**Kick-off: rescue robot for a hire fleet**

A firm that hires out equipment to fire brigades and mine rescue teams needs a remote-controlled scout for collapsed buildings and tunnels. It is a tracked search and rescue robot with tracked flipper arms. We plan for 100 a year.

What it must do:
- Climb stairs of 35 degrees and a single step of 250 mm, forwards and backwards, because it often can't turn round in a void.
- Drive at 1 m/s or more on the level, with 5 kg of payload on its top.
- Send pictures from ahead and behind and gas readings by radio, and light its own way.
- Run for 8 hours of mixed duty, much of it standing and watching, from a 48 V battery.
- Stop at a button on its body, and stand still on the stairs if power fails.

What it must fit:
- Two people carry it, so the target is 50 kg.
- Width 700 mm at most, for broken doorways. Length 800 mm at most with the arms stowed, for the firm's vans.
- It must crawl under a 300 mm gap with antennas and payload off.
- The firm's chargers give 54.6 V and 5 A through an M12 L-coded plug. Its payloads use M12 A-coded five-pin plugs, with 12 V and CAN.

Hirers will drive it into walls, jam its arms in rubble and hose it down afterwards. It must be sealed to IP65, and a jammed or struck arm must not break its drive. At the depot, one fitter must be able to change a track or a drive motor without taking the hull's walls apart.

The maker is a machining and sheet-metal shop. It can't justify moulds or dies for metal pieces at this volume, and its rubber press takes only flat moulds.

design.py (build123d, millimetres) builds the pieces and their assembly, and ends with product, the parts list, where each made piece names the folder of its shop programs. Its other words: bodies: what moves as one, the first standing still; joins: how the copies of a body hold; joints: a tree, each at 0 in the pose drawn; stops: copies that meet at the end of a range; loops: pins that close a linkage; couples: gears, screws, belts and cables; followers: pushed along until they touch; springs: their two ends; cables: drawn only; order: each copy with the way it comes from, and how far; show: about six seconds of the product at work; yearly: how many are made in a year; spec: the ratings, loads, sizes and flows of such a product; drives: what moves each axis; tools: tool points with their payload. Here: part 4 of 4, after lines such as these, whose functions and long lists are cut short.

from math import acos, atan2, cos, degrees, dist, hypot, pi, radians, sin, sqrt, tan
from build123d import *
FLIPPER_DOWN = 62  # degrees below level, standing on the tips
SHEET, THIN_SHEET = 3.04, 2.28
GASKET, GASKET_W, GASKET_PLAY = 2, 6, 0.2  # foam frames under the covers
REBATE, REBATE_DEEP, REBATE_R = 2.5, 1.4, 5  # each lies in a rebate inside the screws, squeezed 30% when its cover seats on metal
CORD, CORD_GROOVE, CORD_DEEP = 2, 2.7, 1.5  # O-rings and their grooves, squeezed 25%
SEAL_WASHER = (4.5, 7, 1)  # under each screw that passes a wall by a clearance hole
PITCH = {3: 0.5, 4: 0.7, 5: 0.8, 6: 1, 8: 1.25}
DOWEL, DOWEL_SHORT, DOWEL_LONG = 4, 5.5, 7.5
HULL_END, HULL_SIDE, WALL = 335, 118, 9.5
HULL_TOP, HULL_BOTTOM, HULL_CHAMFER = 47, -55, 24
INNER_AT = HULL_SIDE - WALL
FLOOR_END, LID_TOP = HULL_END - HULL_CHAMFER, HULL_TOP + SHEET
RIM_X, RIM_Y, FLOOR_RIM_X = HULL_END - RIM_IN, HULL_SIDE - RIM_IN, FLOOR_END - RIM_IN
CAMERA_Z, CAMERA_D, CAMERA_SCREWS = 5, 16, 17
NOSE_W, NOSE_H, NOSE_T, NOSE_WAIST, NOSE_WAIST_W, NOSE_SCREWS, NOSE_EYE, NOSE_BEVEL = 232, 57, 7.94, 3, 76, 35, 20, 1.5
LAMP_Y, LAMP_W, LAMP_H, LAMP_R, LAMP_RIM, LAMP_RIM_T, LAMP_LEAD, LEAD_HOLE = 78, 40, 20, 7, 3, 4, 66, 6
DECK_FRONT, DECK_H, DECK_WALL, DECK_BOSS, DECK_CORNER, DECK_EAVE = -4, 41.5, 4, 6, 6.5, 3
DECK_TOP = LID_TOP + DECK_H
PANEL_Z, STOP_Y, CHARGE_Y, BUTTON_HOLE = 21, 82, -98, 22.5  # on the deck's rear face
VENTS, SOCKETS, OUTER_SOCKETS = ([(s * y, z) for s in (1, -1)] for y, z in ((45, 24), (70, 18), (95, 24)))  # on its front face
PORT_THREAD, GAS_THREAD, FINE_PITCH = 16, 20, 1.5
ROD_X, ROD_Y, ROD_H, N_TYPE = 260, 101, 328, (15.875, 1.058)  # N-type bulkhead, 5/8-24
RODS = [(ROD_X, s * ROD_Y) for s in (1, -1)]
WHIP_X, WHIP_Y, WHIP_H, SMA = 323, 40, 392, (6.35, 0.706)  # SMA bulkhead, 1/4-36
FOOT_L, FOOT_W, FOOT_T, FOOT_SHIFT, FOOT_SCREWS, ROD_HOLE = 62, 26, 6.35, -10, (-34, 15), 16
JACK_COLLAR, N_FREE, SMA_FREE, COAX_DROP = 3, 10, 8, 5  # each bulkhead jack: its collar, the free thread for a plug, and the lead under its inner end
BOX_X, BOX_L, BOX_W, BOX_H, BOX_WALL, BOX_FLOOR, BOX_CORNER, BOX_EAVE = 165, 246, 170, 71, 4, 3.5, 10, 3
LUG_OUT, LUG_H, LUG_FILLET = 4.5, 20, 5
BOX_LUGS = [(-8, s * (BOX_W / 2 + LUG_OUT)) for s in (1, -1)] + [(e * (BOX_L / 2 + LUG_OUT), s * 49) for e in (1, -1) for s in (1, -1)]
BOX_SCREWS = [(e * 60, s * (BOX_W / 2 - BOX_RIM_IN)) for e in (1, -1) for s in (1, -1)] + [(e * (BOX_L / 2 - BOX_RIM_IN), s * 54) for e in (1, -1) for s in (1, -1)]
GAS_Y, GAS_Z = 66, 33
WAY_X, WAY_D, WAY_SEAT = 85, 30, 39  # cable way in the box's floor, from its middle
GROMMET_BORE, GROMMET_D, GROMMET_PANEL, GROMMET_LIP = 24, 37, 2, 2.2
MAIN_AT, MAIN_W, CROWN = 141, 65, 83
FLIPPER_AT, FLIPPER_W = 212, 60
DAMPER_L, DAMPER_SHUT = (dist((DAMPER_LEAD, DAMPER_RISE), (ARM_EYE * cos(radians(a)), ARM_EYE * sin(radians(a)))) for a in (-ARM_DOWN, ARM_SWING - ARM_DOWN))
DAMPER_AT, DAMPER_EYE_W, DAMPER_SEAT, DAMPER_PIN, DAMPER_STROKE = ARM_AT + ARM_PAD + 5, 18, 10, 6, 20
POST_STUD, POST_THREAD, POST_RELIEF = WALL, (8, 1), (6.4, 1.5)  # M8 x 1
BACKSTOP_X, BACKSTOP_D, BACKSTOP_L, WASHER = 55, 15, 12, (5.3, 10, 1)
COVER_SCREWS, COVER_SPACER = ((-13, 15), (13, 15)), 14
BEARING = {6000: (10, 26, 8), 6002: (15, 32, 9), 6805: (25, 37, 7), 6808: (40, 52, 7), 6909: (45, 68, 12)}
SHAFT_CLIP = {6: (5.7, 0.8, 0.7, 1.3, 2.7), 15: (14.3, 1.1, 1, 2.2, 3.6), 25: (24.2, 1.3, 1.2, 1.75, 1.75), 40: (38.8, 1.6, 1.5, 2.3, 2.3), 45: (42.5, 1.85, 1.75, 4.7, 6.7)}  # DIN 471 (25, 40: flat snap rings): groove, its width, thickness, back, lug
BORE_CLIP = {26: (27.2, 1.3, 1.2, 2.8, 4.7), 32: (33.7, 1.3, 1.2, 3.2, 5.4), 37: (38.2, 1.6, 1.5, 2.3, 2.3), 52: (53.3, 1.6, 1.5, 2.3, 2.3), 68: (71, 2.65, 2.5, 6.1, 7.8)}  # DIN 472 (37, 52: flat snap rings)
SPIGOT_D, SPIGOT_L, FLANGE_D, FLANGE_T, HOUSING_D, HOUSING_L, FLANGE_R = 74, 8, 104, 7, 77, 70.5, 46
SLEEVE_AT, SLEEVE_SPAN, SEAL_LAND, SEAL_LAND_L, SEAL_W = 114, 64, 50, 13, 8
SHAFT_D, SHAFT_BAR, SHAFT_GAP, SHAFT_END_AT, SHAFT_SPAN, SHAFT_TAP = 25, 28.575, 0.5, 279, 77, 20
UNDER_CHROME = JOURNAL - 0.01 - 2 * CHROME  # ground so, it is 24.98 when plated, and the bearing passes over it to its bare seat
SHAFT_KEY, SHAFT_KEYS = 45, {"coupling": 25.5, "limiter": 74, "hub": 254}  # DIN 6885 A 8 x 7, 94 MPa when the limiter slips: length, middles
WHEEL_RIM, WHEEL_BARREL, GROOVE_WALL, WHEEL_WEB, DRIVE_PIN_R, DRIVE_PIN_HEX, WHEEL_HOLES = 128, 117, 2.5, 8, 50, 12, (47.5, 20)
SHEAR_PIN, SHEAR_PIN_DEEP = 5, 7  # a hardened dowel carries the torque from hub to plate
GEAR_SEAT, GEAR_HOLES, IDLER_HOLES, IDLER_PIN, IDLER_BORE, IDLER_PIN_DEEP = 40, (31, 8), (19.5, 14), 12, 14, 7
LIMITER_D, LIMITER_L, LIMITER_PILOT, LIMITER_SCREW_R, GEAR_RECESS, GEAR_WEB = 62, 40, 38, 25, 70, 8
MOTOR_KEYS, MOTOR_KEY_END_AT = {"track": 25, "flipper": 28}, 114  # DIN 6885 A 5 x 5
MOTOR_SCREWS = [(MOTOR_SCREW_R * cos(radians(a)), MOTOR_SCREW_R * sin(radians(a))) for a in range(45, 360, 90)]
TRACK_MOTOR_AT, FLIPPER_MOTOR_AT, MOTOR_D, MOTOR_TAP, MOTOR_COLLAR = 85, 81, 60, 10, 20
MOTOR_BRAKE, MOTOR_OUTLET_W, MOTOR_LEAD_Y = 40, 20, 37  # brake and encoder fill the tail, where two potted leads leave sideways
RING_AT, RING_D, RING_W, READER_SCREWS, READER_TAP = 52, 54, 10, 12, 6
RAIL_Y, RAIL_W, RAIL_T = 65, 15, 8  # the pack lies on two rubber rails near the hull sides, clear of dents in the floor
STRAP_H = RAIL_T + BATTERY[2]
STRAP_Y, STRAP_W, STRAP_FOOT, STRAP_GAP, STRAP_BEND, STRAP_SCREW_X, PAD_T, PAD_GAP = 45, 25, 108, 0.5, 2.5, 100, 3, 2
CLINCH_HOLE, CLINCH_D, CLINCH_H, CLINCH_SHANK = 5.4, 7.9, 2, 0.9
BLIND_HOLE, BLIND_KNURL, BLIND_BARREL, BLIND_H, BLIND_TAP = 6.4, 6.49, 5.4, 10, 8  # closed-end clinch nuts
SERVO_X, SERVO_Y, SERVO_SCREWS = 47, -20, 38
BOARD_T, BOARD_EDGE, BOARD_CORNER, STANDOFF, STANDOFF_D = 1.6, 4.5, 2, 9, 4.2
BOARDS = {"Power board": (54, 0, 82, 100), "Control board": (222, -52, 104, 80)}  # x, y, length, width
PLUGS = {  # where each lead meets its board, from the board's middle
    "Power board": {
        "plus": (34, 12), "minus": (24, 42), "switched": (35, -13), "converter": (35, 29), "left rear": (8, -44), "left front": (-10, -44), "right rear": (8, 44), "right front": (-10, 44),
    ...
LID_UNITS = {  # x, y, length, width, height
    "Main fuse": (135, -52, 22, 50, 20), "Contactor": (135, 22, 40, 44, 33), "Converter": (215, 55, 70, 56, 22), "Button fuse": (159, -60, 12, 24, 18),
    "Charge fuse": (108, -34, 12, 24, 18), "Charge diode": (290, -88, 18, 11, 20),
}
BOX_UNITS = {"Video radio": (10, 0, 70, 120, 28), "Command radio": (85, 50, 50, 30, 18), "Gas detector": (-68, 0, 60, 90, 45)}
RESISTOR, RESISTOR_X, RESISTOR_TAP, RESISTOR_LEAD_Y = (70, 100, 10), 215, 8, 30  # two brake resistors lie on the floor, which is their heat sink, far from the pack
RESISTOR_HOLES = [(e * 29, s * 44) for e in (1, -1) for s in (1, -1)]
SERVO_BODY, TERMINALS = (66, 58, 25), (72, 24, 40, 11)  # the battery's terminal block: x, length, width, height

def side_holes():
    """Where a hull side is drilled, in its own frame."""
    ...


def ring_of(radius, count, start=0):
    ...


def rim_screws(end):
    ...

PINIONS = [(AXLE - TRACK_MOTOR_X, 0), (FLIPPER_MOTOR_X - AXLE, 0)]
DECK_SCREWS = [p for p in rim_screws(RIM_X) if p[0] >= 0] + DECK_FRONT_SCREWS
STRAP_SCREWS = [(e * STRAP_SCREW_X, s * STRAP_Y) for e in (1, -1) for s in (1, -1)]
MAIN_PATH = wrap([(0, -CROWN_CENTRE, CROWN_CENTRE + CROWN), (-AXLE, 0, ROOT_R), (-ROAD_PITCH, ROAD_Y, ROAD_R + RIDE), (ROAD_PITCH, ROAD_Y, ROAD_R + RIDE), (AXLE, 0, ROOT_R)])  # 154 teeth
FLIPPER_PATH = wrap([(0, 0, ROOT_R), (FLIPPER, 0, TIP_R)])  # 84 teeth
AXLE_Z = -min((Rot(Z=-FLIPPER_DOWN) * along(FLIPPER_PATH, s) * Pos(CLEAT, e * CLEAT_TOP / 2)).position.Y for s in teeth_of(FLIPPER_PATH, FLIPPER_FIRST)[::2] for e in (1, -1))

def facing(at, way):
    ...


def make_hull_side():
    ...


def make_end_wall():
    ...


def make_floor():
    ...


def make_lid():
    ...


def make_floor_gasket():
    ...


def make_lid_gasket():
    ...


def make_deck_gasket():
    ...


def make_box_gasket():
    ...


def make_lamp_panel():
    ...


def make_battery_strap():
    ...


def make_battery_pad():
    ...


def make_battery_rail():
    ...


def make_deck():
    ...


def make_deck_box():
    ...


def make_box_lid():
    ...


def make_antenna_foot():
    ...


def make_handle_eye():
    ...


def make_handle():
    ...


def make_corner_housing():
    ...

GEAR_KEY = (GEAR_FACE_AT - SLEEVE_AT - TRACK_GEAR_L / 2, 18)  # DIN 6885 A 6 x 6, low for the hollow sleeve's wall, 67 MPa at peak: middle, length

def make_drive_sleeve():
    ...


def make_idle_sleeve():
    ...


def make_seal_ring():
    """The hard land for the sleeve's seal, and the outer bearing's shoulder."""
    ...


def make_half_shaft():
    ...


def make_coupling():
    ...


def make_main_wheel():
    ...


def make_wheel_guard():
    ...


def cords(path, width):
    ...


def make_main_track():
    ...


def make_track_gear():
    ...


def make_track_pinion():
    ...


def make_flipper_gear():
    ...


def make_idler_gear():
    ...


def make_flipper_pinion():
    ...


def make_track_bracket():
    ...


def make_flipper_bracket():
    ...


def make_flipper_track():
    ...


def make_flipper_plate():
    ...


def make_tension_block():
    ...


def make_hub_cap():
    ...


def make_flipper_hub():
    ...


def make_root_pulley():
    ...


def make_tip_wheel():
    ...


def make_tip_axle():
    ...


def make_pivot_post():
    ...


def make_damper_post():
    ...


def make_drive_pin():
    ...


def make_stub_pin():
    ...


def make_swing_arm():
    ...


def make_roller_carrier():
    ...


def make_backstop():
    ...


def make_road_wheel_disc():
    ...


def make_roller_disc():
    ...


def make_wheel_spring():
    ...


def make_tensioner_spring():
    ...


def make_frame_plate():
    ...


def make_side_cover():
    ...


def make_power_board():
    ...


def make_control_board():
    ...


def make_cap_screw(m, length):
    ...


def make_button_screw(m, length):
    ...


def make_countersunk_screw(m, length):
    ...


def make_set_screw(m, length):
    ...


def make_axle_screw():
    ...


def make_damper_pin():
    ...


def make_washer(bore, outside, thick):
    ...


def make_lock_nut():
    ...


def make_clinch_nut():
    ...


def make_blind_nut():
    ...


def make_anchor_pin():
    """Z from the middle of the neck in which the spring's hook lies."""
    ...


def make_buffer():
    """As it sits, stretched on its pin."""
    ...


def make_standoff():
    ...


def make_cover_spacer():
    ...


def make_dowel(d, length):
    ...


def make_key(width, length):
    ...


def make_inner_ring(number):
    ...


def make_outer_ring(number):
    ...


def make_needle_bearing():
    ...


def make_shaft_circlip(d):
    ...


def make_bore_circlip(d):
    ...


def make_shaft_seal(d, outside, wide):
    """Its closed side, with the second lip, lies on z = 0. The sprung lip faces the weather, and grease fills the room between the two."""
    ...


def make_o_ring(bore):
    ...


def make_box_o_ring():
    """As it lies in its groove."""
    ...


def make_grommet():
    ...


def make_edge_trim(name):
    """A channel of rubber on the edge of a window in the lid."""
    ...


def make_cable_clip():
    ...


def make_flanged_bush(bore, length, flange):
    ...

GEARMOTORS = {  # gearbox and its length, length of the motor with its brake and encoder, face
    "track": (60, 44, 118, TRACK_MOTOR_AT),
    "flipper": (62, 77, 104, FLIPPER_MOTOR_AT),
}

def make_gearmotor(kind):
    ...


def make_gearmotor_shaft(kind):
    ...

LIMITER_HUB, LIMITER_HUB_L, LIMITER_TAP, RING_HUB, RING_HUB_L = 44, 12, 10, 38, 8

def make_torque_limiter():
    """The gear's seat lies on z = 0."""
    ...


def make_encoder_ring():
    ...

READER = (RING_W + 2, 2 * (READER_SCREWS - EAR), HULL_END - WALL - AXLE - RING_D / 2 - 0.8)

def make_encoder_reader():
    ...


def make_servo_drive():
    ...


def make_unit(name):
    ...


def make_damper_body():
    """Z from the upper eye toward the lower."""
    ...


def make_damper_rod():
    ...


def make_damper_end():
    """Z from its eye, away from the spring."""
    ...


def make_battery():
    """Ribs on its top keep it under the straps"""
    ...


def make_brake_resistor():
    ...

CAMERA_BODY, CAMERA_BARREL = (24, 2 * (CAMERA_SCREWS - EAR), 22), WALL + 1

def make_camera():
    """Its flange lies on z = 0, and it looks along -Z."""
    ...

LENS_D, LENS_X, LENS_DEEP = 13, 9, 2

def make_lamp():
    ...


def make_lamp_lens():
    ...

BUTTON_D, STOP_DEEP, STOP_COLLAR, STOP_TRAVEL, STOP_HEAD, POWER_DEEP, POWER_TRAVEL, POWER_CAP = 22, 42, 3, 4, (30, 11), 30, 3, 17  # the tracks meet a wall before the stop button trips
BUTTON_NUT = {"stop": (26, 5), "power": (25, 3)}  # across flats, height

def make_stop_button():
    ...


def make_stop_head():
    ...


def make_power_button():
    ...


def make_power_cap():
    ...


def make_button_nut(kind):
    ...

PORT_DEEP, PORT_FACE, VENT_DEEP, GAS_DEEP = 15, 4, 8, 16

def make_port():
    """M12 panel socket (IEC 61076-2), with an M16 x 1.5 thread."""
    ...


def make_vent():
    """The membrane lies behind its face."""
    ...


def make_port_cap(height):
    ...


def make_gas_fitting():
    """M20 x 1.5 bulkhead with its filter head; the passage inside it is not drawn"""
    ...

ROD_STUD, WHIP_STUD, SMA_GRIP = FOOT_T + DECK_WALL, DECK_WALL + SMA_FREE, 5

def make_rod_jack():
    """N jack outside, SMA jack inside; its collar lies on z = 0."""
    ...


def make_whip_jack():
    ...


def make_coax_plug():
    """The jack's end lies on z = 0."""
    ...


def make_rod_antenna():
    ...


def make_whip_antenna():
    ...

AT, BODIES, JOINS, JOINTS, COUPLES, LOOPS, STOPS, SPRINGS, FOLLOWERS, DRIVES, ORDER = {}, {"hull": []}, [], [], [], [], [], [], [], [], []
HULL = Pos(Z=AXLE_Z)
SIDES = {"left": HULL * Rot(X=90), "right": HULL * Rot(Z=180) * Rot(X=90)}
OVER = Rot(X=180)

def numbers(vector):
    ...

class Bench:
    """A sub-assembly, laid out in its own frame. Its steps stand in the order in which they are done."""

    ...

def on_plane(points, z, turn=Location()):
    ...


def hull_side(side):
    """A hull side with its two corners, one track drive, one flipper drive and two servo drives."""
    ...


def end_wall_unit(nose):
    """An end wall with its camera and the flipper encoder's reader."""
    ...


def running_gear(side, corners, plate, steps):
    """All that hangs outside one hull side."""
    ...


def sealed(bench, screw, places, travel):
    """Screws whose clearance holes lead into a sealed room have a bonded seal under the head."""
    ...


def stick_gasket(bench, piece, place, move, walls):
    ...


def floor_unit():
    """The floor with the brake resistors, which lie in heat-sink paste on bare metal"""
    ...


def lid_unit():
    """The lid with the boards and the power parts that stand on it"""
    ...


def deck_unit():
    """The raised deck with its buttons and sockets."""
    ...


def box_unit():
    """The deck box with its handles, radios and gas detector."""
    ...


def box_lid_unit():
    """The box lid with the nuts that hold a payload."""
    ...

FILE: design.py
def build():
    """Thread lock also seals each tapped hole that goes through a wall. The gears run in grease."""
    robot = Bench("robot", HULL)
    (left, left_corners), (right, right_corners) = hull_side("left"), hull_side("right")
    robot.take(left)
    for c in left_corners.values():
        place = Rot(X=90) * c["place"] * c["swing"]
        robot.put("Coupling", place, (0, 170, 0), body=c["pair"])
    ends = [end_wall_unit(nose) for nose in (True, False)]
    for e, wall in zip((-1, 1), ends):
        robot.take(wall, (0, 12, 0), (e * 60, 0, 0))
    robot.take(right, (0, 240, 0))
    JOINS.extend([wall.plate, side.plate, "glue"] for wall in ends for side in (left, right))  # flange sealant between faces that screws hold
    walls = [wall.plate for wall in (left, right, *ends)]
    for frame in SIDES.values():
        robot.fasten("Cap screw M4x20, thread lock", [HULL.inverse() * frame * p for p in on_plane(side_holes()["clear"], HULL_SIDE)], 30)
    for c in left_corners.values():
        robot.fasten("Set screw M6x6, thread lock", [Rot(X=90) * c["place"] * c["swing"] * facing((-SHAFT_D / 2 - 6, 0, s * SHAFT_KEYS["coupling"]), (-1, 0, 0)) for s in (1, -1)], 70, c["pair"])
    stick_gasket(robot, "Floor gasket", Pos(Z=HULL_BOTTOM + REBATE_DEEP - GASKET), -20, walls)
    floor = floor_unit()
    robot.take(floor, -40)
    robot.fasten("Button screw M4x12, nylon patch", on_plane(rim_screws(FLOOR_RIM_X), HULL_BOTTOM - SHEET, OVER), 25)
    robot.fasten("Battery rail", on_plane([(0, RAIL_Y), (0, -RAIL_Y)], HULL_BOTTOM), 120, join=(floor.plate, "glue"))
    robot.put("Battery", Pos(Z=HULL_BOTTOM + RAIL_T), 120)  # it is charged in place; a workshop changes it by lowering the floor with the pack on it
    for s in (1, -1):
        strap = Bench(f"{'right' if s > 0 else 'left'} strap", HULL * Pos(0, s * STRAP_Y, HULL_BOTTOM))
        hat = strap.put("Battery strap", Location())
        strap.fasten("Clinch nut M4", on_plane([(e * STRAP_SCREW_X, 0) for e in (1, -1)], THIN_SHEET), 100, join=(hat, "press"))
        strap.put("Battery pad", Pos(Z=STRAP_H + PAD_GAP - PAD_T), -100, join=(hat, "glue"))
        robot.take(strap, 120)
    sealed(robot, "Button screw M4x10, nylon patch", on_plane(STRAP_SCREWS, HULL_BOTTOM - SHEET, OVER), 20)
    running_gear("left", left_corners, left.plate, robot.steps)
    running_gear("right", right_corners, right.plate, robot.steps)

    for way in (-1, 1):  # nose and tail
        face = Location(Plane((way * HULL_END, 0, CAMERA_Z), x_dir=(0, way, 0), z_dir=(way, 0, 0)))
        robot.fasten("O-ring 6x2", [face * Pos(e * LAMP_LEAD, 0, -CORD_DEEP / 2) for e in (1, -1)], 25)
        for angle in (0, 180):
            place = face * Rot(Z=angle) * Pos(LAMP_Y, 0)
            robot.step([robot.lay("Lamp", place), *(robot.lay("Lamp lens", place * Pos(e * LENS_X, 0, NOSE_T - 0.5 - LENS_DEEP)) for e in (1, -1))], (way * 25, 0, 0))
        robot.put("Lamp panel", face, (way * 25, 0, 0))
        robot.fasten("Countersunk screw M4x16, thread lock", [face * Pos(e * NOSE_SCREWS, 0, NOSE_T) for e in (1, -1)], 25)

    stick_gasket(robot, "Lid gasket", Pos(Z=HULL_TOP - REBATE_DEEP), 60, walls)
    robot.take(lid_unit(), 60)
    robot.fasten("Button screw M4x12, nylon patch", on_plane([p for p in rim_screws(RIM_X) if p not in DECK_SCREWS], LID_TOP), 50)
    robot.take(deck_unit(), 60)
    robot.fasten("Cap screw M4x50, nylon patch", on_plane(DECK_SCREWS, DECK_TOP), 65)
    robot.put("Box O-ring", Pos(BOX_X, 0, DECK_TOP - CORD_DEEP / 2), 15)
    robot.take(box_unit(), 20)
    robot.fasten("Cap screw M4x25, thread lock", on_plane([(BOX_X + x, y) for x, y in BOX_LUGS], DECK_TOP + LUG_H), 80)
    robot.take(box_lid_unit(), 15)
    robot.fasten("Button screw M3x8, nylon patch", on_plane([(BOX_X + x, y) for x, y in BOX_SCREWS], DECK_TOP + BOX_H + SHEET), 20)
    robot.fasten("Rod antenna", on_plane(RODS, DECK_TOP + FOOT_T + JACK_COLLAR), 100)
    robot.fasten("Whip antenna", [Pos(WHIP_X, WHIP_Y, DECK_TOP + JACK_COLLAR)], 100)
    ORDER.extend(robot.steps)


build()


# ---------------------------------------------------------------- harness
# Each lead ends in a keyed plug or a ring lug, and those to floor, lid, deck and box have 150 mm of slack, so that a cover can be laid aside; neither is drawn
CABLES, CABLE_BEND = [], 3.4
BOARD_TOP, BUTTON_Z, SERVO_TOP, SERVO_AT = HULL_TOP + STANDOFF + BOARD_T, LID_TOP + PANEL_Z, SERVO_Y + SERVO_BODY[1] / 2, INNER_AT - SERVO_BODY[2] / 2
TAIL_IN, LANE_Z, RISER_X, COAX_Z = HULL_END - WALL, 42.5, 292, DECK_TOP - WHIP_STUD - COAX_DROP


def cable(d, colour, *points, frame=HULL):
    """Straight runs from point to point, with a bend at each corner."""
    spots = [(frame * Pos(*p)).position for p in points]
    runs = [(b - a).normalized() for a, b in zip(spots, spots[1:])]
    through = [(spots[0], runs[0])]
    for spot, before, after in zip(spots[1:], runs, runs[1:]):
        back = CABLE_BEND * d * tan(radians(before.get_angle(after)) / 2)
        through += [(spot - before * back, before), (spot + after * back, after)]
    CABLES.append({"d": d, "finish": f"{colour} rubber", "through": [["hull", numbers(p), numbers(way)] for p, way in [*through, (spots[-1], runs[-1])]]})


def plug(board, name, z=BOARD_TOP):
    return (BOARDS[board][0] + PLUGS[board][name][0], BOARDS[board][1] + PLUGS[board][name][1], z)


def rising(name, z):
    return plug("Control board", name), plug("Control board", name, z)


def face_of(name, e, z, y=None):
    """A terminal on the rear (e = 1) or front face of a unit."""
    x, middle, length, *_ = (LID_UNITS | BOX_UNITS)[name]
    return (x + e * length / 2 + BOX_X * (name in BOX_UNITS), middle if y is None else y, z)


def into_box(angle, low, high, unit):
    """Up the cable way, at this angle round it, and on to a unit in the box."""
    x, y = ring_of(GROMMET_BORE / 2 - 4, 1, angle)[0]
    x += BOX_X + WAY_X
    return (x, y, low), (x, y, high), (x, BOX_UNITS[unit][1] - BOX_UNITS[unit][3] / 2, high) if unit == "Command radio" else face_of(unit, 1, high, y)


def wire_up():
    (_, fuse_y, _, fuse_w, _), (link_x, relay_y, _, relay_w, _), (_, dc_y, _, dc_w, _), (tap_x, tap_y, _, tap_w, _), (charge_x, charge_y, _, charge_w, _), *_ = LID_UNITS.values()
    post_x, post_y, post_z, low = plug("Power board", "minus")[0], TERMINALS[2] / 2, HULL_BOTTOM + STRAP_H + 7.5, BOARD_TOP + 2
    cable(4.5, "red", (post_x, -post_y, post_z), (post_x, -74, post_z), (post_x + 14, -74, 67), face_of("Main fuse", -1, 67, -72))
    cable(4.5, "red", (link_x, fuse_y + fuse_w / 2, 62), (link_x, relay_y - relay_w / 2, 62))
    cable(4.5, "red", face_of("Contactor", -1, low + 0.3, 12), plug("Power board", "plus", low + 0.3))
    cable(4.5, "black", (post_x, post_y, post_z), (post_x, 84, post_z), (post_x, 84, 80), plug("Power board", "minus", low + 0.3))
    button = HULL_END - POWER_DEEP
    cable(3, "red", face_of("Main fuse", 1, 62, tap_y), face_of("Button fuse", -1, 62))
    cable(2, "red", (tap_x, tap_y + tap_w / 2, 62), (tap_x, -32, 62), (tap_x, -4, 54), (278, -4, 54), (292, -4, BUTTON_Z), (button, -4, BUTTON_Z))
    cable(2, "red", (button, 4, BUTTON_Z), (292, 4, BUTTON_Z), (278, 4, 54), (180, 4, 54), (160, -13, 70), (114, -13, 70), (100, -13, low - 1), plug("Power board", "switched", low - 1))
    cable(4, "grey", plug("Power board", "converter", low), (105, 29, low), (105, 58, low), face_of("Converter", -1, low, 58))
    cable(3, "grey", *rising("supply", 68.5), (plug("Control board", "supply")[0], dc_y - dc_w / 2, 68.5))
    cable(3, "grey", *rising("coil", 72), (188, 10, 72), face_of("Contactor", 1, 72, 10))
    cable(3.5, "yellow", *rising("stop", BUTTON_Z), (276, STOP_Y, BUTTON_Z), (HULL_END - STOP_DEEP, STOP_Y, BUTTON_Z))
    inlet = HULL_END - PORT_DEEP
    cable(3, "red", (inlet, CHARGE_Y - 2, BUTTON_Z - 3), (315, CHARGE_Y - 2, BUTTON_Z - 3), (304, -91, 66), face_of("Charge diode", 1, 66, -91))
    cable(3, "red", face_of("Charge diode", -1, 66, -91), (250, -91, 66), (200, -97, 59.5), (charge_x, -97, 59.5), (charge_x, charge_y - charge_w / 2, 59.5))
    cable(3, "red", face_of("Charge fuse", 1, 62), face_of("Main fuse", -1, 62, charge_y))
    cable(3, "black", (inlet, CHARGE_Y + 3, BUTTON_Z + 2), (303, CHARGE_Y + 3, BUTTON_Z + 2), (303, -48, BUTTON_Z + 2), (303, -48, 36), (250, -36, 36), (125, -36, 36), (100, -10, 37), (TERMINALS[0] - 3 + TERMINALS[1] / 2, -10, 37))
    x, y, z = RESISTOR_X - RESISTOR[0] / 2, RESISTOR_LEAD_Y, HULL_BOTTOM + RESISTOR[2] / 2
    cable(4, "white", plug("Power board", "resistor"), plug("Power board", "resistor", 83), (97, 68, 83), (97, 68, z), (150, y, z), (x, y, z))
    cable(5, "white", (x, -y, z), (160, -y, z), (115, -79, z), (-115, -79, z), (-160, -y, z), (-x, -y, z))  # four cores: the resistors in parallel, their thermostats in series
    cable(3, "yellow", *rising("thermostats", 81), (297, -40, 81), (297, -40, z), (270, -y, z), (x + RESISTOR[0], -y, z))
    cable(3, "grey", *rising("signals", 85), (150, -44, 85), plug("Power board", "signals", 85), plug("Power board", "signals"))
    for side, s in (("left", -1), ("right", 1)):
        x, y, z = plug("Power board", f"{side} rear", low + 0.5)
        cable(5, "orange", (x, y, z), (x, s * SERVO_AT, z), (x, s * SERVO_AT, SERVO_TOP))
        x, y, z = plug("Power board", f"{side} front", low + 0.5)
        cable(4.5, "orange", (x, y, z), (x, s * SERVO_AT, z), (x, s * SERVO_AT, 27), (-62, s * SERVO_AT, 27), (-62, s * SERVO_AT, SERVO_TOP))
        cable(3.5, "violet", *rising(f"{side} drives", 80), *[(168, 66, 80)] * (s > 0), (30, s * 88, 80), (30, s * 88, SERVO_TOP))
        cable(3, "violet", *((e * 20, z, SERVO_AT + 7) for e, z in ((1, SERVO_TOP), (1, 22), (-1, 22), (-1, SERVO_TOP))), frame=SIDES[side])
        for (x, _), (_, box_l, motor_l, face) in zip(PINIONS, GEARMOTORS.values()):  # the other side's motors have their tails here
            e, z = -x / abs(x), box_l + motor_l - MOTOR_BRAKE / 2 - face
            for d, colour, off, end in ((8, "orange", 5, 74), (4, "green", -6, 72)):  # phases with brake, and encoder
                cable(d, colour, (-x - e * MOTOR_OUTLET_W / 2, MOTOR_LEAD_Y, z + off), (e * 118, MOTOR_LEAD_Y, z + off), (e * end, MOTOR_LEAD_Y, SERVO_AT + off), (e * end, SERVO_TOP, SERVO_AT + off), frame=SIDES[side])
        z = RING_AT + RING_W / 2
        cable(3, "green", (TAIL_IN - 17, READER[1] / 2, z), (TAIL_IN - 17, LANE_Z, z), (125, LANE_Z, z), (100, 35.5, 66), (52, 35.5, 66), (52, 35.5, 87), (52, SERVO_TOP, 87), frame=SIDES[side])
        lane, x = 2 * s - 30, 14.5 - TAIL_IN
        cable(3, "grey", *rising(f"{side} lamp", 72), (RISER_X, lane, 72), (RISER_X, lane, LANE_Z), (-280, lane, LANE_Z), (x, s * LAMP_LEAD, 36), (x, s * LAMP_LEAD, CAMERA_Z), (-TAIL_IN, s * LAMP_LEAD, CAMERA_Z))
        x, row = DECK_FRONT + PORT_DEEP, [(y, LID_TOP + z) for y, z in OUTER_SOCKETS + SOCKETS if y * s > 0]
        y, z = row[0]
        cable(3, "grey", *rising(f"{side} sockets", 75), *[(164, 76, 75)] * (s > 0), (40, y + 2 * s, z), (x, y + 2 * s, z))
        for (y, z), (y2, z2) in zip(row, row[1:]):
            cable(2.5, "grey", (x, y - 2 * s, z), (x + 11, y - 2 * s, z), (x + 11, y2 + 2 * s, z2), (x, y2 + 2 * s, z2))
        cable(2.5, "brown", (ROD_X, s * (ROD_Y - 3), COAX_Z), *into_box(180 - s * 80, COAX_Z, 104, "Video radio"))
    cable(2.5, "brown", (WHIP_X - 3, WHIP_Y, COAX_Z), *into_box(140, COAX_Z, 109, "Command radio"))
    x, top = TAIL_IN - 13, CAMERA_Z + CAMERA_BODY[0] / 2
    cable(3, "blue", (-x, 0, top), (-x, 0, LANE_Z), (-270, -24, LANE_Z), (RISER_X, -24, LANE_Z), (RISER_X, -24, 66), *into_box(180, 66, 116, "Video radio"))
    cable(3, "blue", (x, 0, top), (x, 0, 30), (302, -27, 36), (302, -27, 78), *into_box(340, 78, 120, "Video radio"))
    y, low, high = LAMP_LEAD, CAMERA_Z - 1.5, CAMERA_Z + 1.5  # to the left tail lamp, and on to the right one
    cable(2.5, "grey", *rising("tail lamps", 68.5), (304, -y, 68.5), (304, -y, low), (TAIL_IN, -y, low))
    cable(2.5, "grey", (TAIL_IN, -y, high), (316, -y, high), (316, -y, 36), (316, y, 36), (316, y, CAMERA_Z), (TAIL_IN, y, CAMERA_Z))
    for name, angle, low, high, unit in (("video", 220, 72, 110, "Video radio"), ("gas", 300, 78, 132, "Gas detector"), ("command", 60, 71, 105, "Command radio")):
        cable(4 if name == "gas" else 3, "grey", *rising(name, low), *into_box(angle, low, high, unit))
    (x, _, _, width, _), z = BOX_UNITS["Gas detector"], DECK_TOP + GAS_Z
    for e in (-1, 1):
        cable(4, "white", (BOX_X + e * (BOX_L / 2 - GAS_DEEP), e * GAS_Y, z), (BOX_X + x, e * GAS_Y, z), (BOX_X + x, e * width / 2, z))


wire_up()

# ---------------------------------------------------------------- what each piece is
AL, AL_HARD, AL_SHEET, ALLOY, CASE = "aluminium 6061-T6", "aluminium 7075-T6", "aluminium 5052-H32", "alloy steel 42CrMo4", "case-hardening steel 16MnCr5"
BLACK, ANODISED, BRIGHT, ORANGE, RUBBER = "#1c1c1e paint", "black anodised", "aluminium", "#f26a0f paint", "black rubber"


def thread(male, d, pitch, start, end):
    return {"male": male, "d": d, "pitch": pitch, "from": list(start), "to": list(end)}


def stud(d, pitch, length):
    return [thread(True, d, pitch, (0, 0, 0), (0, 0, -length))]


def taps(m, points, z, depth):
    return [thread(False, m, PITCH[m], (x, y, z), (x, y, z - depth)) for x, y in points]


def made(material, finish, *names):
    return {name: {"folder": name.lower().replace(" ", "_"), "material": material, "finish": finish} for name in names}


def bought(name, material, finish, grams, **words):
    return {"bought": name, "material": material, "finish": finish, "grams": grams} | words


def screws():
    kinds = {"Cap screw": "ISO4762", "Button screw": "ISO7380", "Countersunk screw": "ISO10642", "Set screw": "ISO4026"}
    return {name: {"bought": name.split(",")[0].replace(kind, code), "finish": "blackened steel" if "12.9" in name else "stainless steel"} for name in AT for kind, code in kinds.items() if name.startswith(kind)}


def bearings():
    """All have two seals, but for the 6805s, which run inside the sealed hull."""
    rings = {}
    for number, (bore, outside, wide) in BEARING.items():
        grams = {6808: 33, 6909: 130}.get(number)
        for ring, share in (("inner", 0.35), ("outer", 0.65)):
            name = f"sealed ball bearing {number}-2RS, {bore} x {outside} x {wide}"
            sealed = {"bought": name, "material": "bearing steel 100Cr6", "finish": "steel"} | ({"grams": round(share * grams)} if grams else {})
            rings[f"Bearing {number} {ring} ring"] = {"bought": f"BEARING {number}"} if number == 6805 else sealed
    return rings


def circlips():
    kinds = (("Shaft circlip", "shaft circlip DIN 471", SHAFT_CLIP), ("Bore circlip", "bore circlip DIN 472", BORE_CLIP), ("Shaft snap ring", "shaft snap ring SW", SHAFT_CLIP), ("Bore snap ring", "bore snap ring SB", BORE_CLIP))
    return {
        f"{kind} {d}": {"bought": f"{code} {d} x {thick}, groove {floor} x {wide}", "material": "spring steel", "finish": "blackened spring steel", "flexible": True}
        for kind, code, table in kinds for d, (floor, wide, thick, *_) in table.items() if f"{kind} {d}" in AT
    }


# At their output shafts the track's gear motor gives 10.5 N m, and the flipper's 38 N m; their brakes sit on the rotors.
TRACK_MOTOR = "brushless planetary gear motor 60 mm, 48 V, 400 W, 3000 rpm, 9:1, with encoder and spring brake 2 N m, potted leads"
FLIPPER_MOTOR = "brushless planetary gear motor 62 mm, 48 V, 200 W, 3000 rpm, 216:1, with encoder and spring brake 1 N m, potted leads"
ENCODER, DAMPER = "absolute magnetic ring encoder 54 mm, 17 bit, 5 V", "miniature oil damper 12 mm, 76 mm between eyes, 20 mm stroke"
STOP, POWER = "one-piece emergency stop button 22 mm, low 30 mm head, twist release, 2 NC, IP65", "sealed panel push button 22 mm, latching, 60 V, 5 A, IP65"
LAMP, PORT_THREADS = "twin LED lamp module 12 V, 4 W, potted, IP67", stud(PORT_THREAD, FINE_PITCH, PORT_DEEP) + [thread(False, 12, 1, (0, 0, PORT_FACE), (0, 0, -5))]

PIECES = {
    **made(AL, BLACK, "Hull side", "End wall", "Floor", "Lid", "Deck", "Deck box", "Antenna foot", "Corner housing", "Handle eye"),
    **made(AL, ANODISED, "Main wheel", "Root pulley"),
    **made(AL, BRIGHT, "Track bracket", "Flipper bracket", "Flipper plate", "Tension block", "Hub cap", "Tip wheel", "Swing arm", "Roller carrier", "Road wheel disc", "Roller disc"),
    **made(AL_HARD, BRIGHT, "Drive sleeve", "Idle sleeve", "Flipper hub", "Coupling", "Tip axle", "Pivot post", "Damper post", "Stub pin", "Backstop"),
    **made("stainless steel 303", "stainless steel", "Drive pin"),
    **made(AL_SHEET, BLACK, "Box lid", "Wheel guard"),
    **made(AL_SHEET, BRIGHT, "Frame plate", "Battery strap"),
    **made(AL, ORANGE, "Lamp panel", "Side cover"),
    **made(ALLOY, "chrome", "Half shaft"),
    **made("stainless steel 420", "stainless steel", "Seal ring"),
    **made(CASE, "steel", "Track gear", "Track pinion", "Flipper gear", "Idler gear", "Flipper pinion"),
    **made("rubber NR", RUBBER, "Main track", "Flipper track", "Battery rail"),
    **made("foam", "black foam", "Floor gasket", "Lid gasket", "Deck gasket", "Box gasket", "Battery pad"),
    **made("spring steel", "chrome", "Wheel spring", "Tensioner spring"),
    **made("spring steel", BLACK, "Handle"),
    **made("FR4", "green plastic", *BOARDS),
    **screws(), **bearings(), **circlips(),
    **{name: {"bought": f"parallel key DIN6885 A {name[4:].replace('x', ' x ')}, steel C45", "material": "steel C45", "finish": "bright steel"} for name in AT if name.startswith("Key ")},
    "Dowel 4x12": {"bought": "ISO2338 4x12"},
    "Idler pin": {"bought": "hardened dowel pin 12 x 30, ISO 8734", "material": "bearing steel 100Cr6", "finish": "steel"},
    "Shear pin": {"bought": "hardened dowel pin 5 m6 x 16, steel, ISO 8734", "material": "bearing steel 100Cr6", "finish": "steel"},
    "Washer M5": {"bought": "ISO7089 M5", "finish": "stainless steel"},
    "Lock nut M8": {"bought": "ISO7040 M8"},
    "Clinch nut M4": {"bought": "CLINCH M4"},
    "Blind nut M4": bought("closed-end self-clinching nut M4, stainless", "stainless steel 303", "stainless steel", 1.6, threads=[thread(False, 4, PITCH[4], (0, 0, -CLINCH_SHANK), (0, 0, BLIND_TAP))]),
    "Anchor pin": bought("grooved pin with neck 6 x 35, DIN 1469, stainless", "stainless steel 303", "stainless steel", 7.5),
    "Buffer": bought("rubber tube spring 20 x 9.5 x 24, 80 Shore A", "rubber", RUBBER, 6.5),
    "Needle bearing": bought("drawn cup needle bearing HK2512, 25 x 32 x 12", "bearing steel 100Cr6", "steel", 21),
    "Housing O-ring": {"bought": f"ORING {SPIGOT_D}x{CORD}"},
    "O-ring 16x2": {"bought": "ORING 16x2"},
    "O-ring 6x2": {"bought": "ORING 6x2"},
    "Box O-ring": bought("O-ring 240 x 2, nbr", "rubber", RUBBER, 3),
    "Seal washer M4": bought("bonded seal M4, 4.5 x 7 x 1, stainless with nitrile lip", "stainless steel 304", "stainless steel", 0.15),
    "Grommet": bought("rubber grommet for a 30 mm hole, 30 x 24, 2 mm panel", "rubber", RUBBER, 4.2, flexible=True),
    "Long edge trim": bought("rubber edge trim for 3 mm sheet, 270 long", "rubber", RUBBER, 2.4),
    "Short edge trim": bought("rubber edge trim for 3 mm sheet, 142 long", "rubber", RUBBER, 1.3),
    "Cable clip": bought("self-adhesive flat cable clamp 27 x 5, nylon, opens at one end", "PA6", "grey plastic", 1.2),
    "Main track cords": bought("endless open-weave band of aramid cords 1540 x 61 x 1.2, dipped for rubber", "fabric", "black fabric", 133),
    "Flipper track cords": bought("endless open-weave band of aramid cords 840 x 56 x 1.2, dipped for rubber", "fabric", "black fabric", 67),
    "Sleeve seal": bought("rotary shaft seal 50 x 68 x 8, type AS, two lips, stainless spring, nbr", "rubber", RUBBER, 28),
    "Shaft seal": bought("rotary shaft seal 25 x 37 x 7, type AS, two lips, stainless spring, nbr", "rubber", RUBBER, 8),
    "Pivot bush": bought("flanged plain bush 10 x 12 x 10, flange 18, plastic", "filled pa6 with solid lubricant", "dark grey plastic", 0.7),
    "Idler bush": bought("flanged plain bush 12 x 14 x 9, flange 20, plastic", "filled pa6 with solid lubricant", "dark grey plastic", 0.8),
    "Axle screw": bought("shoulder screw 10 x 40, M8, ISO 7379, 12.9, zinc flake", "alloy steel 12.9", "zinc steel", 39, threads=[thread(True, 8, PITCH[8], (0, 0, -2.8), (0, 0, -13))]),
    "Damper pin": bought("headed hinge pin 6 x 26 with circlip groove, hardened stainless", "stainless steel 420", "stainless steel", 6.4),
    "Cover spacer": bought("hexagon standoff M5 x 14, female-female, 8 across flats, stainless", "stainless steel 303", "stainless steel", 4.4, threads=taps(5, [(0, 0)], COVER_SPACER, COVER_SPACER)),
    "Standoff": {"bought": f"STANDOFF M3x{STANDOFF}"},
    "Track gearmotor": bought(TRACK_MOTOR, "steel", "black paint", 2000, threads=taps(5, MOTOR_SCREWS, 0, MOTOR_TAP)),
    "Track gearmotor shaft": bought(TRACK_MOTOR, "steel", "steel", 100),
    "Flipper gearmotor": bought(FLIPPER_MOTOR, "steel", "black paint", 2350, threads=taps(5, MOTOR_SCREWS, 0, MOTOR_TAP)),
    "Flipper gearmotor shaft": bought(FLIPPER_MOTOR, "steel", "steel", 100),
    "Torque limiter": bought(
        "friction torque limiter 62 mm, bore 25 with keyway, slips at 130 N m", "steel", "blackened steel", 600,
        threads=taps(6, ring_of(LIMITER_SCREW_R, 6, 30), 0, LIMITER_TAP) + [thread(False, 6, PITCH[6], *((-d / 2, 0, LIMITER_HUB_L / 2 - LIMITER_L) for d in (LIMITER_HUB, SHAFT_D)))],
    ),
    "Encoder ring": bought(ENCODER + ", ring", "aluminium", "dark grey plastic", 60, threads=[thread(False, 4, PITCH[4], *((-d / 2, 0, RING_W + RING_HUB_L / 2) for d in (RING_HUB, SHAFT_D)))]),
    "Encoder reader": bought(ENCODER + ", read head", "aluminium", "black plastic", 15),
    "Damper body": bought(DAMPER, "aluminium", BRIGHT, 16),
    "Damper rod": bought(DAMPER, "stainless steel", "chrome", 5, threads=[thread(True, 4, PITCH[4], (0, 0, DAMPER_L - DAMPER_SEAT), (0, 0, DAMPER_L - 4))]),
    "Damper end": bought("damper end M4 with spring seat, eye 6 mm", "aluminium", BRIGHT, 4, threads=[thread(False, 4, PITCH[4], (0, 0, -DAMPER_SEAT), (0, 0, -3.5))]),
    "Battery": bought("lithium-ion battery pack 48 V, 15 Ah, 720 Wh, 40 A, with protection board and thermistor", "ABS", "blue plastic", 4000),
    "Servo drive": bought("brushless servo drive module 48 V, 15 A, 30 A peak, CAN, with 12 V logic supply, two encoder inputs, brake output, and torque-off input that also drops the brake", "aluminium", "dark grey paint", 150),
    "Main fuse": bought("bolt-down fuse 58 V, 40 A, in its covered holder", "PA6", "black plastic", 45),
    "Button fuse": bought("blade fuse 58 V, 5 A, in its covered holder", "PA6", "black plastic", 8),
    "Charge fuse": bought("blade fuse 58 V, 10 A, in its covered holder", "PA6", "black plastic", 8),
    "Charge diode": bought("ideal diode module 80 V, 15 A, potted", "PA6", "black plastic", 10),
    "Brake resistor": bought("flat aluminium-clad braking resistor 18 ohm, 200 W on a heat sink, with thermostat that opens at 100 C", "aluminium", BRIGHT, 160, threads=taps(4, RESISTOR_HOLES, RESISTOR_TAP, RESISTOR_TAP)),
    "Contactor": bought("sealed DC contactor 60 V, 50 A, coil 12 V, 3 W", "PA6", "black plastic", 120),
    "Converter": bought("DC-DC converter module 48 V to 12 V, 72 W, fused inlet", "aluminium", BRIGHT, 160),
    "Video radio": bought("two-channel video encoder and radio module 12 V, 10 W, two antenna sockets", "aluminium", BRIGHT, 260),
    "Command radio": bought("command radio module 5 V, 1 W, with antenna socket", "aluminium", BRIGHT, 30),
    "Gas detector": bought("four-gas detector module with pump, 5 V, 1 W", "ABS", "yellow plastic", 180),
    "Camera": bought("wide-angle camera module 2 MP, 12 V, 1.5 W, sealed 16 mm barrel, IP67", "aluminium", "black paint", 30),
    "Lamp": bought(LAMP, "aluminium", "#2a2a2e paint", 14),
    "Lamp lens": bought(LAMP, "PC", "chrome", 0.3),
    "Stop button": bought(STOP, "PA6", "black plastic", 22, threads=stud(BUTTON_D, 1.5, 13)),
    "Stop button head": bought(STOP, "PA6", "red plastic", 9),
    "Stop button nut": bought(STOP, "PA6", "grey plastic", 3, threads=[thread(False, BUTTON_D, 1.5, (0, 0, 0), (0, 0, BUTTON_NUT["stop"][1]))]),
    "Power button": bought(POWER, "stainless steel 304", "stainless steel", 29, threads=stud(BUTTON_D, 1, 16)),
    "Power button cap": bought(POWER, "stainless steel 304", "stainless steel", 5),
    "Power button nut": bought(POWER, "brass", "nickel", 5, threads=[thread(False, BUTTON_D, 1, (0, 0, 0), (0, 0, BUTTON_NUT["power"][1]))]),
    "Charging socket": bought("M12 L-coded power socket, panel, 63 V, 16 A, potted, IP67", "brass", BLACK, 20, threads=PORT_THREADS),
    "Payload socket": bought("M12 A-coded socket, panel, 5 pins, 60 V, 4 A, potted, IP67", "brass", BLACK, 20, threads=PORT_THREADS),
    "Socket cap": bought("M12 screw cap for sockets, with seal, IP67", "PA6", "black plastic", 3, threads=stud(12, 1, 7)),
    **{name: bought("flat M12 screw cap for sockets, with seal, IP67", "PA6", "black plastic", 1.5, threads=stud(12, 1, 7)) for name in ("Flat socket cap", "Charging cap")},
    "Vent": bought("M16 pressure vent plug with membrane, IP67", "PA6", "black plastic", 3, threads=stud(PORT_THREAD, FINE_PITCH, VENT_DEEP)),
    "Gas fitting": bought("M20 bulkhead gas fitting with dust and water filter, hose 4 mm, IP67", "PA6", "black plastic", 20, threads=stud(GAS_THREAD, FINE_PITCH, GAS_DEEP)),
    "Rod jack": bought(
        "bulkhead adapter N jack to SMA jack, 5/8-24, with face seal, IP67", "brass", BLACK, 35,
        threads=[*stud(*N_TYPE, ROD_STUD), thread(True, *N_TYPE, (0, 0, JACK_COLLAR), (0, 0, JACK_COLLAR + N_FREE)), thread(True, *SMA, (0, 0, -ROD_STUD), (0, 0, -ROD_STUD - SMA_FREE))],
    ),
    "Whip jack": bought("bulkhead adapter SMA jack to SMA jack, 1/4-36, with face seal, IP67", "stainless steel 303", BLACK, 6, threads=[*stud(*SMA, WHIP_STUD), thread(True, *SMA, (0, 0, JACK_COLLAR), (0, 0, JACK_COLLAR + SMA_FREE))]),
    "Coax plug": bought("SMA angle plug, crimped on its RG316 lead", "brass", "brass", 3, threads=[thread(False, *SMA, (0, 0, SMA_GRIP), (0, 0, 0))]),
    "Rod antenna": bought("glass-fibre rod antenna 1.4 GHz, 320 mm, with N plug", "glass fibre", "black plastic", 85, threads=[thread(False, *N_TYPE, (0, 0, 0), (0, 0, N_FREE + 1))]),
    "Whip antenna": bought("steel whip antenna 433 MHz, 390 mm, with SMA plug", "stainless steel 304", "#3a3a3c paint", 32, threads=[thread(False, *SMA, (0, 0, 0), (0, 0, SMA_FREE + 1))]),
}
for name in ("Pivot post", "Damper post", "Drive pin"):
    PIECES[name]["threads"] = [thread(True, *POST_THREAD, (0, 0, -POST_RELIEF[1]), (0, 0, -POST_STUD))]
for name, points, z in (("Hull side", side_holes()["M8"], WALL), ("Main wheel", ring_of(DRIVE_PIN_R, 3), MAIN_W)):
    PIECES[name]["threads"] = [thread(False, *POST_THREAD, (x, y, z), (x, y, z - POST_STUD)) for x, y in points]
PIECES["Deck"]["threads"] = [thread(False, *SMA, (WHIP_X, WHIP_Y, DECK_H), (WHIP_X, WHIP_Y, DECK_H - DECK_WALL))]


def placed(name, shape):
    return [place * shape for place in AT[name]]


if __name__ == "__main__":
    assembly = Compound(children=[
        *placed("Hull side", make_hull_side()),  # Hull side
        *placed("End wall", make_end_wall()),  # End wall
        *placed("Floor", make_floor()),  # Floor
        *placed("Lid", make_lid()),  # Lid
        *placed("Deck", make_deck()),  # Deck
        *placed("Deck box", make_deck_box()),  # Deck box
        *placed("Antenna foot", make_antenna_foot()),  # Antenna foot
        *placed("Corner housing", make_corner_housing()),  # Corner housing
        *placed("Handle eye", make_handle_eye()),  # Handle eye
        *placed("Main wheel", make_main_wheel()),  # Main wheel
        *placed("Root pulley", make_root_pulley()),  # Root pulley
        *placed("Track bracket", make_track_bracket()),  # Track bracket
        *placed("Flipper bracket", make_flipper_bracket()),  # Flipper bracket
        *placed("Flipper plate", make_flipper_plate()),  # Flipper plate
        *placed("Tension block", make_tension_block()),  # Tension block
        *placed("Hub cap", make_hub_cap()),  # Hub cap
        *placed("Tip wheel", make_tip_wheel()),  # Tip wheel
        *placed("Swing arm", make_swing_arm()),  # Swing arm
        *placed("Roller carrier", make_roller_carrier()),  # Roller carrier
        *placed("Road wheel disc", make_road_wheel_disc()),  # Road wheel disc
        *placed("Roller disc", make_roller_disc()),  # Roller disc
        *placed("Drive sleeve", make_drive_sleeve()),  # Drive sleeve
        *placed("Idle sleeve", make_idle_sleeve()),  # Idle sleeve
        *placed("Flipper hub", make_flipper_hub()),  # Flipper hub
        *placed("Coupling", make_coupling()),  # Coupling
        *placed("Tip axle", make_tip_axle()),  # Tip axle
        *placed("Pivot post", make_pivot_post()),  # Pivot post
        *placed("Damper post", make_damper_post()),  # Damper post
        *placed("Stub pin", make_stub_pin()),  # Stub pin
        *placed("Backstop", make_backstop()),  # Backstop
        *placed("Drive pin", make_drive_pin()),  # Drive pin
        *placed("Box lid", make_box_lid()),  # Box lid
        *placed("Wheel guard", make_wheel_guard()),  # Wheel guard
        *placed("Frame plate", make_frame_plate()),  # Frame plate
        *placed("Battery strap", make_battery_strap()),  # Battery strap
        *placed("Lamp panel", make_lamp_panel()),  # Lamp panel
        *placed("Side cover", make_side_cover()),  # Side cover
        *placed("Half shaft", make_half_shaft()),  # Half shaft
        *placed("Seal ring", make_seal_ring()),  # Seal ring
        *placed("Track gear", make_track_gear()),  # Track gear
        *placed("Track pinion", make_track_pinion()),  # Track pinion
        *placed("Flipper gear", make_flipper_gear()),  # Flipper gear
        *placed("Idler gear", make_idler_gear()),  # Idler gear
        *placed("Flipper pinion", make_flipper_pinion()),  # Flipper pinion
        *placed("Main track", make_main_track()),  # Main track
        *placed("Flipper track", make_flipper_track()),  # Flipper track
        *placed("Floor gasket", make_floor_gasket()),  # Floor gasket
        *placed("Lid gasket", make_lid_gasket()),  # Lid gasket
        *placed("Deck gasket", make_deck_gasket()),  # Deck gasket
        *placed("Box gasket", make_box_gasket()),  # Box gasket
        *placed("Battery pad", make_battery_pad()),  # Battery pad
        *placed("Battery rail", make_battery_rail()),  # Battery rail
        *placed("Wheel spring", make_wheel_spring()),  # Wheel spring

        *placed("Tensioner spring", make_tensioner_spring()),  # Tensioner spring
        *placed("Handle", make_handle()),  # Handle
        *placed("Power board", make_power_board()),  # Power board
        *placed("Control board", make_control_board()),  # Control board
        *placed("Cap screw M5x16, thread lock", make_cap_screw(5, 16)),  # Cap screw M5x16, thread lock
        *placed("Set screw M4x6, thread lock", make_set_screw(4, 6)),  # Set screw M4x6, thread lock
        *placed("Countersunk screw M5x16, thread lock", make_countersunk_screw(5, 16)),  # Countersunk screw M5x16, thread lock
        *placed("Cap screw M6x16, 12.9, thread lock", make_cap_screw(6, 16)),  # Cap screw M6x16, 12.9, thread lock
        *placed("Set screw M6x6, thread lock", make_set_screw(6, 6)),  # Set screw M6x6, thread lock
        *placed("Cap screw M3x8, nylon patch", make_cap_screw(3, 8)),  # Cap screw M3x8, nylon patch
        *placed("Cap screw M4x20, thread lock", make_cap_screw(4, 20)),  # Cap screw M4x20, thread lock
        *placed("Button screw M4x12, nylon patch", make_button_screw(4, 12)),  # Button screw M4x12, nylon patch
        *placed("Button screw M4x10, nylon patch", make_button_screw(4, 10)),  # Button screw M4x10, nylon patch
        *placed("Button screw M5x10, thread lock", make_button_screw(5, 10)),  # Button screw M5x10, thread lock
        *placed("Button screw M3x8, thread lock", make_button_screw(3, 8)),  # Button screw M3x8, thread lock
        *placed("Cap screw M5x25, thread lock", make_cap_screw(5, 25)),  # Cap screw M5x25, thread lock
        *placed("Countersunk screw M4x20, thread lock", make_countersunk_screw(4, 20)),  # Countersunk screw M4x20, thread lock
        *placed("Cap screw M3x16, nylon patch", make_cap_screw(3, 16)),  # Cap screw M3x16, nylon patch
        *placed("Cap screw M8x30, thread lock", make_cap_screw(8, 30)),  # Cap screw M8x30, thread lock
        *placed("Countersunk screw M4x16, thread lock", make_countersunk_screw(4, 16)),  # Countersunk screw M4x16, thread lock
        *placed("Cap screw M3x6, nylon patch", make_cap_screw(3, 6)),  # Cap screw M3x6, nylon patch
        *placed("Cap screw M4x50, nylon patch", make_cap_screw(4, 50)),  # Cap screw M4x50, nylon patch
        *placed("Cap screw M4x10, thread lock", make_cap_screw(4, 10)),  # Cap screw M4x10, thread lock
        *placed("Cap screw M4x25, thread lock", make_cap_screw(4, 25)),  # Cap screw M4x25, thread lock
        *placed("Button screw M3x8, nylon patch", make_button_screw(3, 8)),  # Button screw M3x8, nylon patch
        *placed("Cap screw M4x12, thread lock", make_cap_screw(4, 12)),  # Cap screw M4x12, thread lock
        *placed("Bearing 6000 inner ring", make_inner_ring(6000)),  # Bearing 6000 inner ring
        *placed("Bearing 6000 outer ring", make_outer_ring(6000)),  # Bearing 6000 outer ring
        *placed("Bearing 6002 inner ring", make_inner_ring(6002)),  # Bearing 6002 inner ring
        *placed("Bearing 6002 outer ring", make_outer_ring(6002)),  # Bearing 6002 outer ring
        *placed("Bearing 6805 inner ring", make_inner_ring(6805)),  # Bearing 6805 inner ring
        *placed("Bearing 6805 outer ring", make_outer_ring(6805)),  # Bearing 6805 outer ring
        *placed("Bearing 6808 inner ring", make_inner_ring(6808)),  # Bearing 6808 inner ring
        *placed("Bearing 6808 outer ring", make_outer_ring(6808)),  # Bearing 6808 outer ring
        *placed("Bearing 6909 inner ring", make_inner_ring(6909)),  # Bearing 6909 inner ring
        *placed("Bearing 6909 outer ring", make_outer_ring(6909)),  # Bearing 6909 outer ring
        *placed("Needle bearing", make_needle_bearing()),  # Needle bearing
        *placed("Shaft circlip 6", make_shaft_circlip(6)),  # Shaft circlip 6
        *placed("Shaft circlip 15", make_shaft_circlip(15)),  # Shaft circlip 15
        *placed("Shaft circlip 45", make_shaft_circlip(45)),  # Shaft circlip 45
        *placed("Bore circlip 26", make_bore_circlip(26)),  # Bore circlip 26
        *placed("Bore circlip 32", make_bore_circlip(32)),  # Bore circlip 32
        *placed("Bore circlip 68", make_bore_circlip(68)),  # Bore circlip 68
        *placed("Shaft snap ring 25", make_shaft_circlip(25)),  # Shaft snap ring 25
        *placed("Shaft snap ring 40", make_shaft_circlip(40)),  # Shaft snap ring 40
        *placed("Bore snap ring 37", make_bore_circlip(37)),  # Bore snap ring 37
        *placed("Bore snap ring 52", make_bore_circlip(52)),  # Bore snap ring 52
        *placed("Key 5x5x25", make_key(5, MOTOR_KEYS["track"])),  # Key 5x5x25
        *placed("Key 5x5x28", make_key(5, MOTOR_KEYS["flipper"])),  # Key 5x5x28
        *placed("Key 6x6x18", make_key(6, GEAR_KEY[1])),  # Key 6x6x18
        *placed("Key 8x7x45", make_key(8, SHAFT_KEY)),  # Key 8x7x45
        *placed("Dowel 4x12", make_dowel(DOWEL, 12)),  # Dowel 4x12
        *placed("Idler pin", make_dowel(IDLER_PIN, 30)),  # Idler pin
        *placed("Shear pin", make_dowel(SHEAR_PIN, 16)),  # Shear pin
        *placed("Lock nut M8", make_lock_nut()),  # Lock nut M8
        *placed("Clinch nut M4", make_clinch_nut()),  # Clinch nut M4
        *placed("Blind nut M4", make_blind_nut()),  # Blind nut M4
        *placed("Anchor pin", make_anchor_pin()),  # Anchor pin
        *placed("Buffer", make_buffer()),  # Buffer
        *placed("Housing O-ring", make_o_ring(SPIGOT_D)),  # Housing O-ring
        *placed("O-ring 16x2", make_o_ring(16)),  # O-ring 16x2
        *placed("O-ring 6x2", make_o_ring(6)),  # O-ring 6x2
        *placed("Box O-ring", make_box_o_ring()),  # Box O-ring
        *placed("Seal washer M4", make_washer(*SEAL_WASHER)),  # Seal washer M4
        *placed("Washer M5", make_washer(*WASHER)),  # Washer M5
        *placed("Grommet", make_grommet()),  # Grommet
        *placed("Long edge trim", make_edge_trim("Long edge trim")),  # Long edge trim
        *placed("Short edge trim", make_edge_trim("Short edge trim")),  # Short edge trim
        *placed("Cable clip", make_cable_clip()),  # Cable clip
        *placed("Main track cords", cords(MAIN_PATH, MAIN_W)),  # Main track cords
        *placed("Flipper track cords", cords(FLIPPER_PATH, FLIPPER_W)),  # Flipper track cords
        *placed("Sleeve seal", make_shaft_seal(SEAL_LAND, BEARING[6909][1], SEAL_W)),  # Sleeve seal
        *placed("Shaft seal", make_shaft_seal(UNDER_CHROME, *BEARING[6805][1:])),  # Shaft seal
        *placed("Pivot bush", make_flanged_bush(10, 10, 18)),  # Pivot bush
        *placed("Idler bush", make_flanged_bush(IDLER_PIN, 9, 20)),  # Idler bush
        *placed("Axle screw", make_axle_screw()),  # Axle screw
        *placed("Damper pin", make_damper_pin()),  # Damper pin
        *placed("Cover spacer", make_cover_spacer()),  # Cover spacer
        *placed("Standoff", make_standoff()),  # Standoff
        *placed("Track gearmotor", make_gearmotor("track")),  # Track gearmotor
        *placed("Track gearmotor shaft", make_gearmotor_shaft("track")),  # Track gearmotor shaft
        *placed("Flipper gearmotor", make_gearmotor("flipper")),  # Flipper gearmotor
        *placed("Flipper gearmotor shaft", make_gearmotor_shaft("flipper")),  # Flipper gearmotor shaft
        *placed("Torque limiter", make_torque_limiter()),  # Torque limiter
        *placed("Encoder ring", make_encoder_ring()),  # Encoder ring
        *placed("Encoder reader", make_encoder_reader()),  # Encoder reader
        *placed("Damper body", make_damper_body()),  # Damper body
        *placed("Damper rod", make_damper_rod()),  # Damper rod
        *placed("Damper end", make_damper_end()),  # Damper end
        *placed("Battery", make_battery()),  # Battery
        *placed("Servo drive", make_servo_drive()),  # Servo drive
        *placed("Main fuse", make_unit("Main fuse")),  # Main fuse
        *placed("Button fuse", make_unit("Button fuse")),  # Button fuse
        *placed("Charge fuse", make_unit("Charge fuse")),  # Charge fuse
        *placed("Charge diode", make_unit("Charge diode")),  # Charge diode
        *placed("Brake resistor", make_brake_resistor()),  # Brake resistor
        *placed("Contactor", make_unit("Contactor")),  # Contactor
        *placed("Converter", make_unit("Converter")),  # Converter
        *placed("Video radio", make_unit("Video radio")),  # Video radio
        *placed("Command radio", make_unit("Command radio")),  # Command radio
        *placed("Gas detector", make_unit("Gas detector")),  # Gas detector
        *placed("Camera", make_camera()),  # Camera
        *placed("Lamp", make_lamp()),  # Lamp
        *placed("Lamp lens", make_lamp_lens()),  # Lamp lens
        *placed("Stop button", make_stop_button()),  # Stop button
        *placed("Stop button head", make_stop_head()),  # Stop button head
        *placed("Stop button nut", make_button_nut("stop")),  # Stop button nut
        *placed("Power button", make_power_button()),  # Power button
        *placed("Power button cap", make_power_cap()),  # Power button cap
        *placed("Power button nut", make_button_nut("power")),  # Power button nut
        *placed("Charging socket", make_port()),  # Charging socket
        *placed("Payload socket", make_port()),  # Payload socket
        *placed("Socket cap", make_port_cap(15)),  # Socket cap
        *placed("Flat socket cap", make_port_cap(4)),  # Flat socket cap
        *placed("Charging cap", make_port_cap(4)),  # Charging cap
        *placed("Vent", make_vent()),  # Vent
        *placed("Gas fitting", make_gas_fitting()),  # Gas fitting
        *placed("Rod jack", make_rod_jack()),  # Rod jack
        *placed("Whip jack", make_whip_jack()),  # Whip jack
        *placed("Coax plug", make_coax_plug()),  # Coax plug
        *placed("Rod antenna", make_rod_antenna()),  # Rod antenna
        *placed("Whip antenna", make_whip_antenna()),  # Whip antenna
    ])

# Rails. 48 V from the battery, 25 A with all four motors at full power, through the 40 A fuse and the contactor to the power board, in 6 mm2 PTFE leads.
#   Power board: 48 V, 15 A to each of four servo drives, in 2 x 2.5 mm2 leads. Each gearmotor plugs into its drive by a lead for phases (3 x 1.5 mm2, 10 A, 20 A peak) and brake,
#   and one for its encoder; the two flipper drives also read the ring encoders. One lead with CAN, logic supply and torque-off runs from the control board to the two drives of each side.
#   Over 56.5 V the power board's chopper, which needs no controller, puts up to 355 W into two 200 W brake resistors: downhill with a full pack, or with the contactor open.
#   Their thermostats lie in series ahead of both contacts of the stop button, and the controller reads them: an overheated resistor stops the robot on its brakes and is cut from the battery.
# 48 V, 1.5 A from the main fuse through a 5 A fuse and the power button to the power board, which feeds the converter, and precharges the bus whenever the controller asks.
#   Its comparator holds the contactor's coil off until the bus has 90% of the battery's voltage.
# 12 V, 6 A from the converter to the control board: contactor coil 0.25 A, through one contact of the stop button; the drives' torque-off inputs, through the other;
#   the drives' logic 0.5 A; the two lamps of one end at a time, 0.35 A each; video radio 0.9 A, which feeds both cameras.
#   The four capped payload sockets have a CAN bus of their own, and 1 A in all through a current-limiting switch that is off until the operator asks.
# 5 V, 0.5 A from the control board: command radio and gas detector.
# 54.6 V, 5 A from the charging socket through a diode, which leaves its contacts dead, and a 10 A fuse to the battery, in 1.5 mm2 leads.
# The stop button, a remote stop or a reset of the controller opens the contactor and the torque-off inputs together, so the spring brakes close whatever the bus does.
# Radios and cameras stay on. Once the button is out, the operator starts again from the remote.
product = {
    "name": "Tracked search and rescue robot with four flippers",
    "yearly": 100,
    "pieces": PIECES,
    "bodies": BODIES,
    "joins": JOINS,
    "joints": JOINTS,
    "stops": STOPS,
    "loops": LOOPS,
    "couples": COUPLES,
    "springs": SPRINGS,
    "followers": FOLLOWERS,
    "drives": DRIVES,
    "tools": [{"on": "Box lid-1", "at": [BOX_X, 0, round(AXLE_Z + DECK_TOP + BOX_H + SHEET, 2)], "payload_kg": 5}],
    "cables": CABLES,
    "order": ORDER,
    "show": [
        {"move": dict(zip(("left track", "right track", "front flippers", "rear flippers"), pose)), "seconds": 1.5}
        for pose in ((-360, -360, 0, 0), (-720, -720, 107, 0), (-1080, -360, 180, FLIPPER_DOWN), (-1440, -720, 0, 0))
    ],
    "spec": {"grams": 50000, "volts": 48, "ip": 65, "run_hours": 8, "use": "vehicle, outdoor"},
}
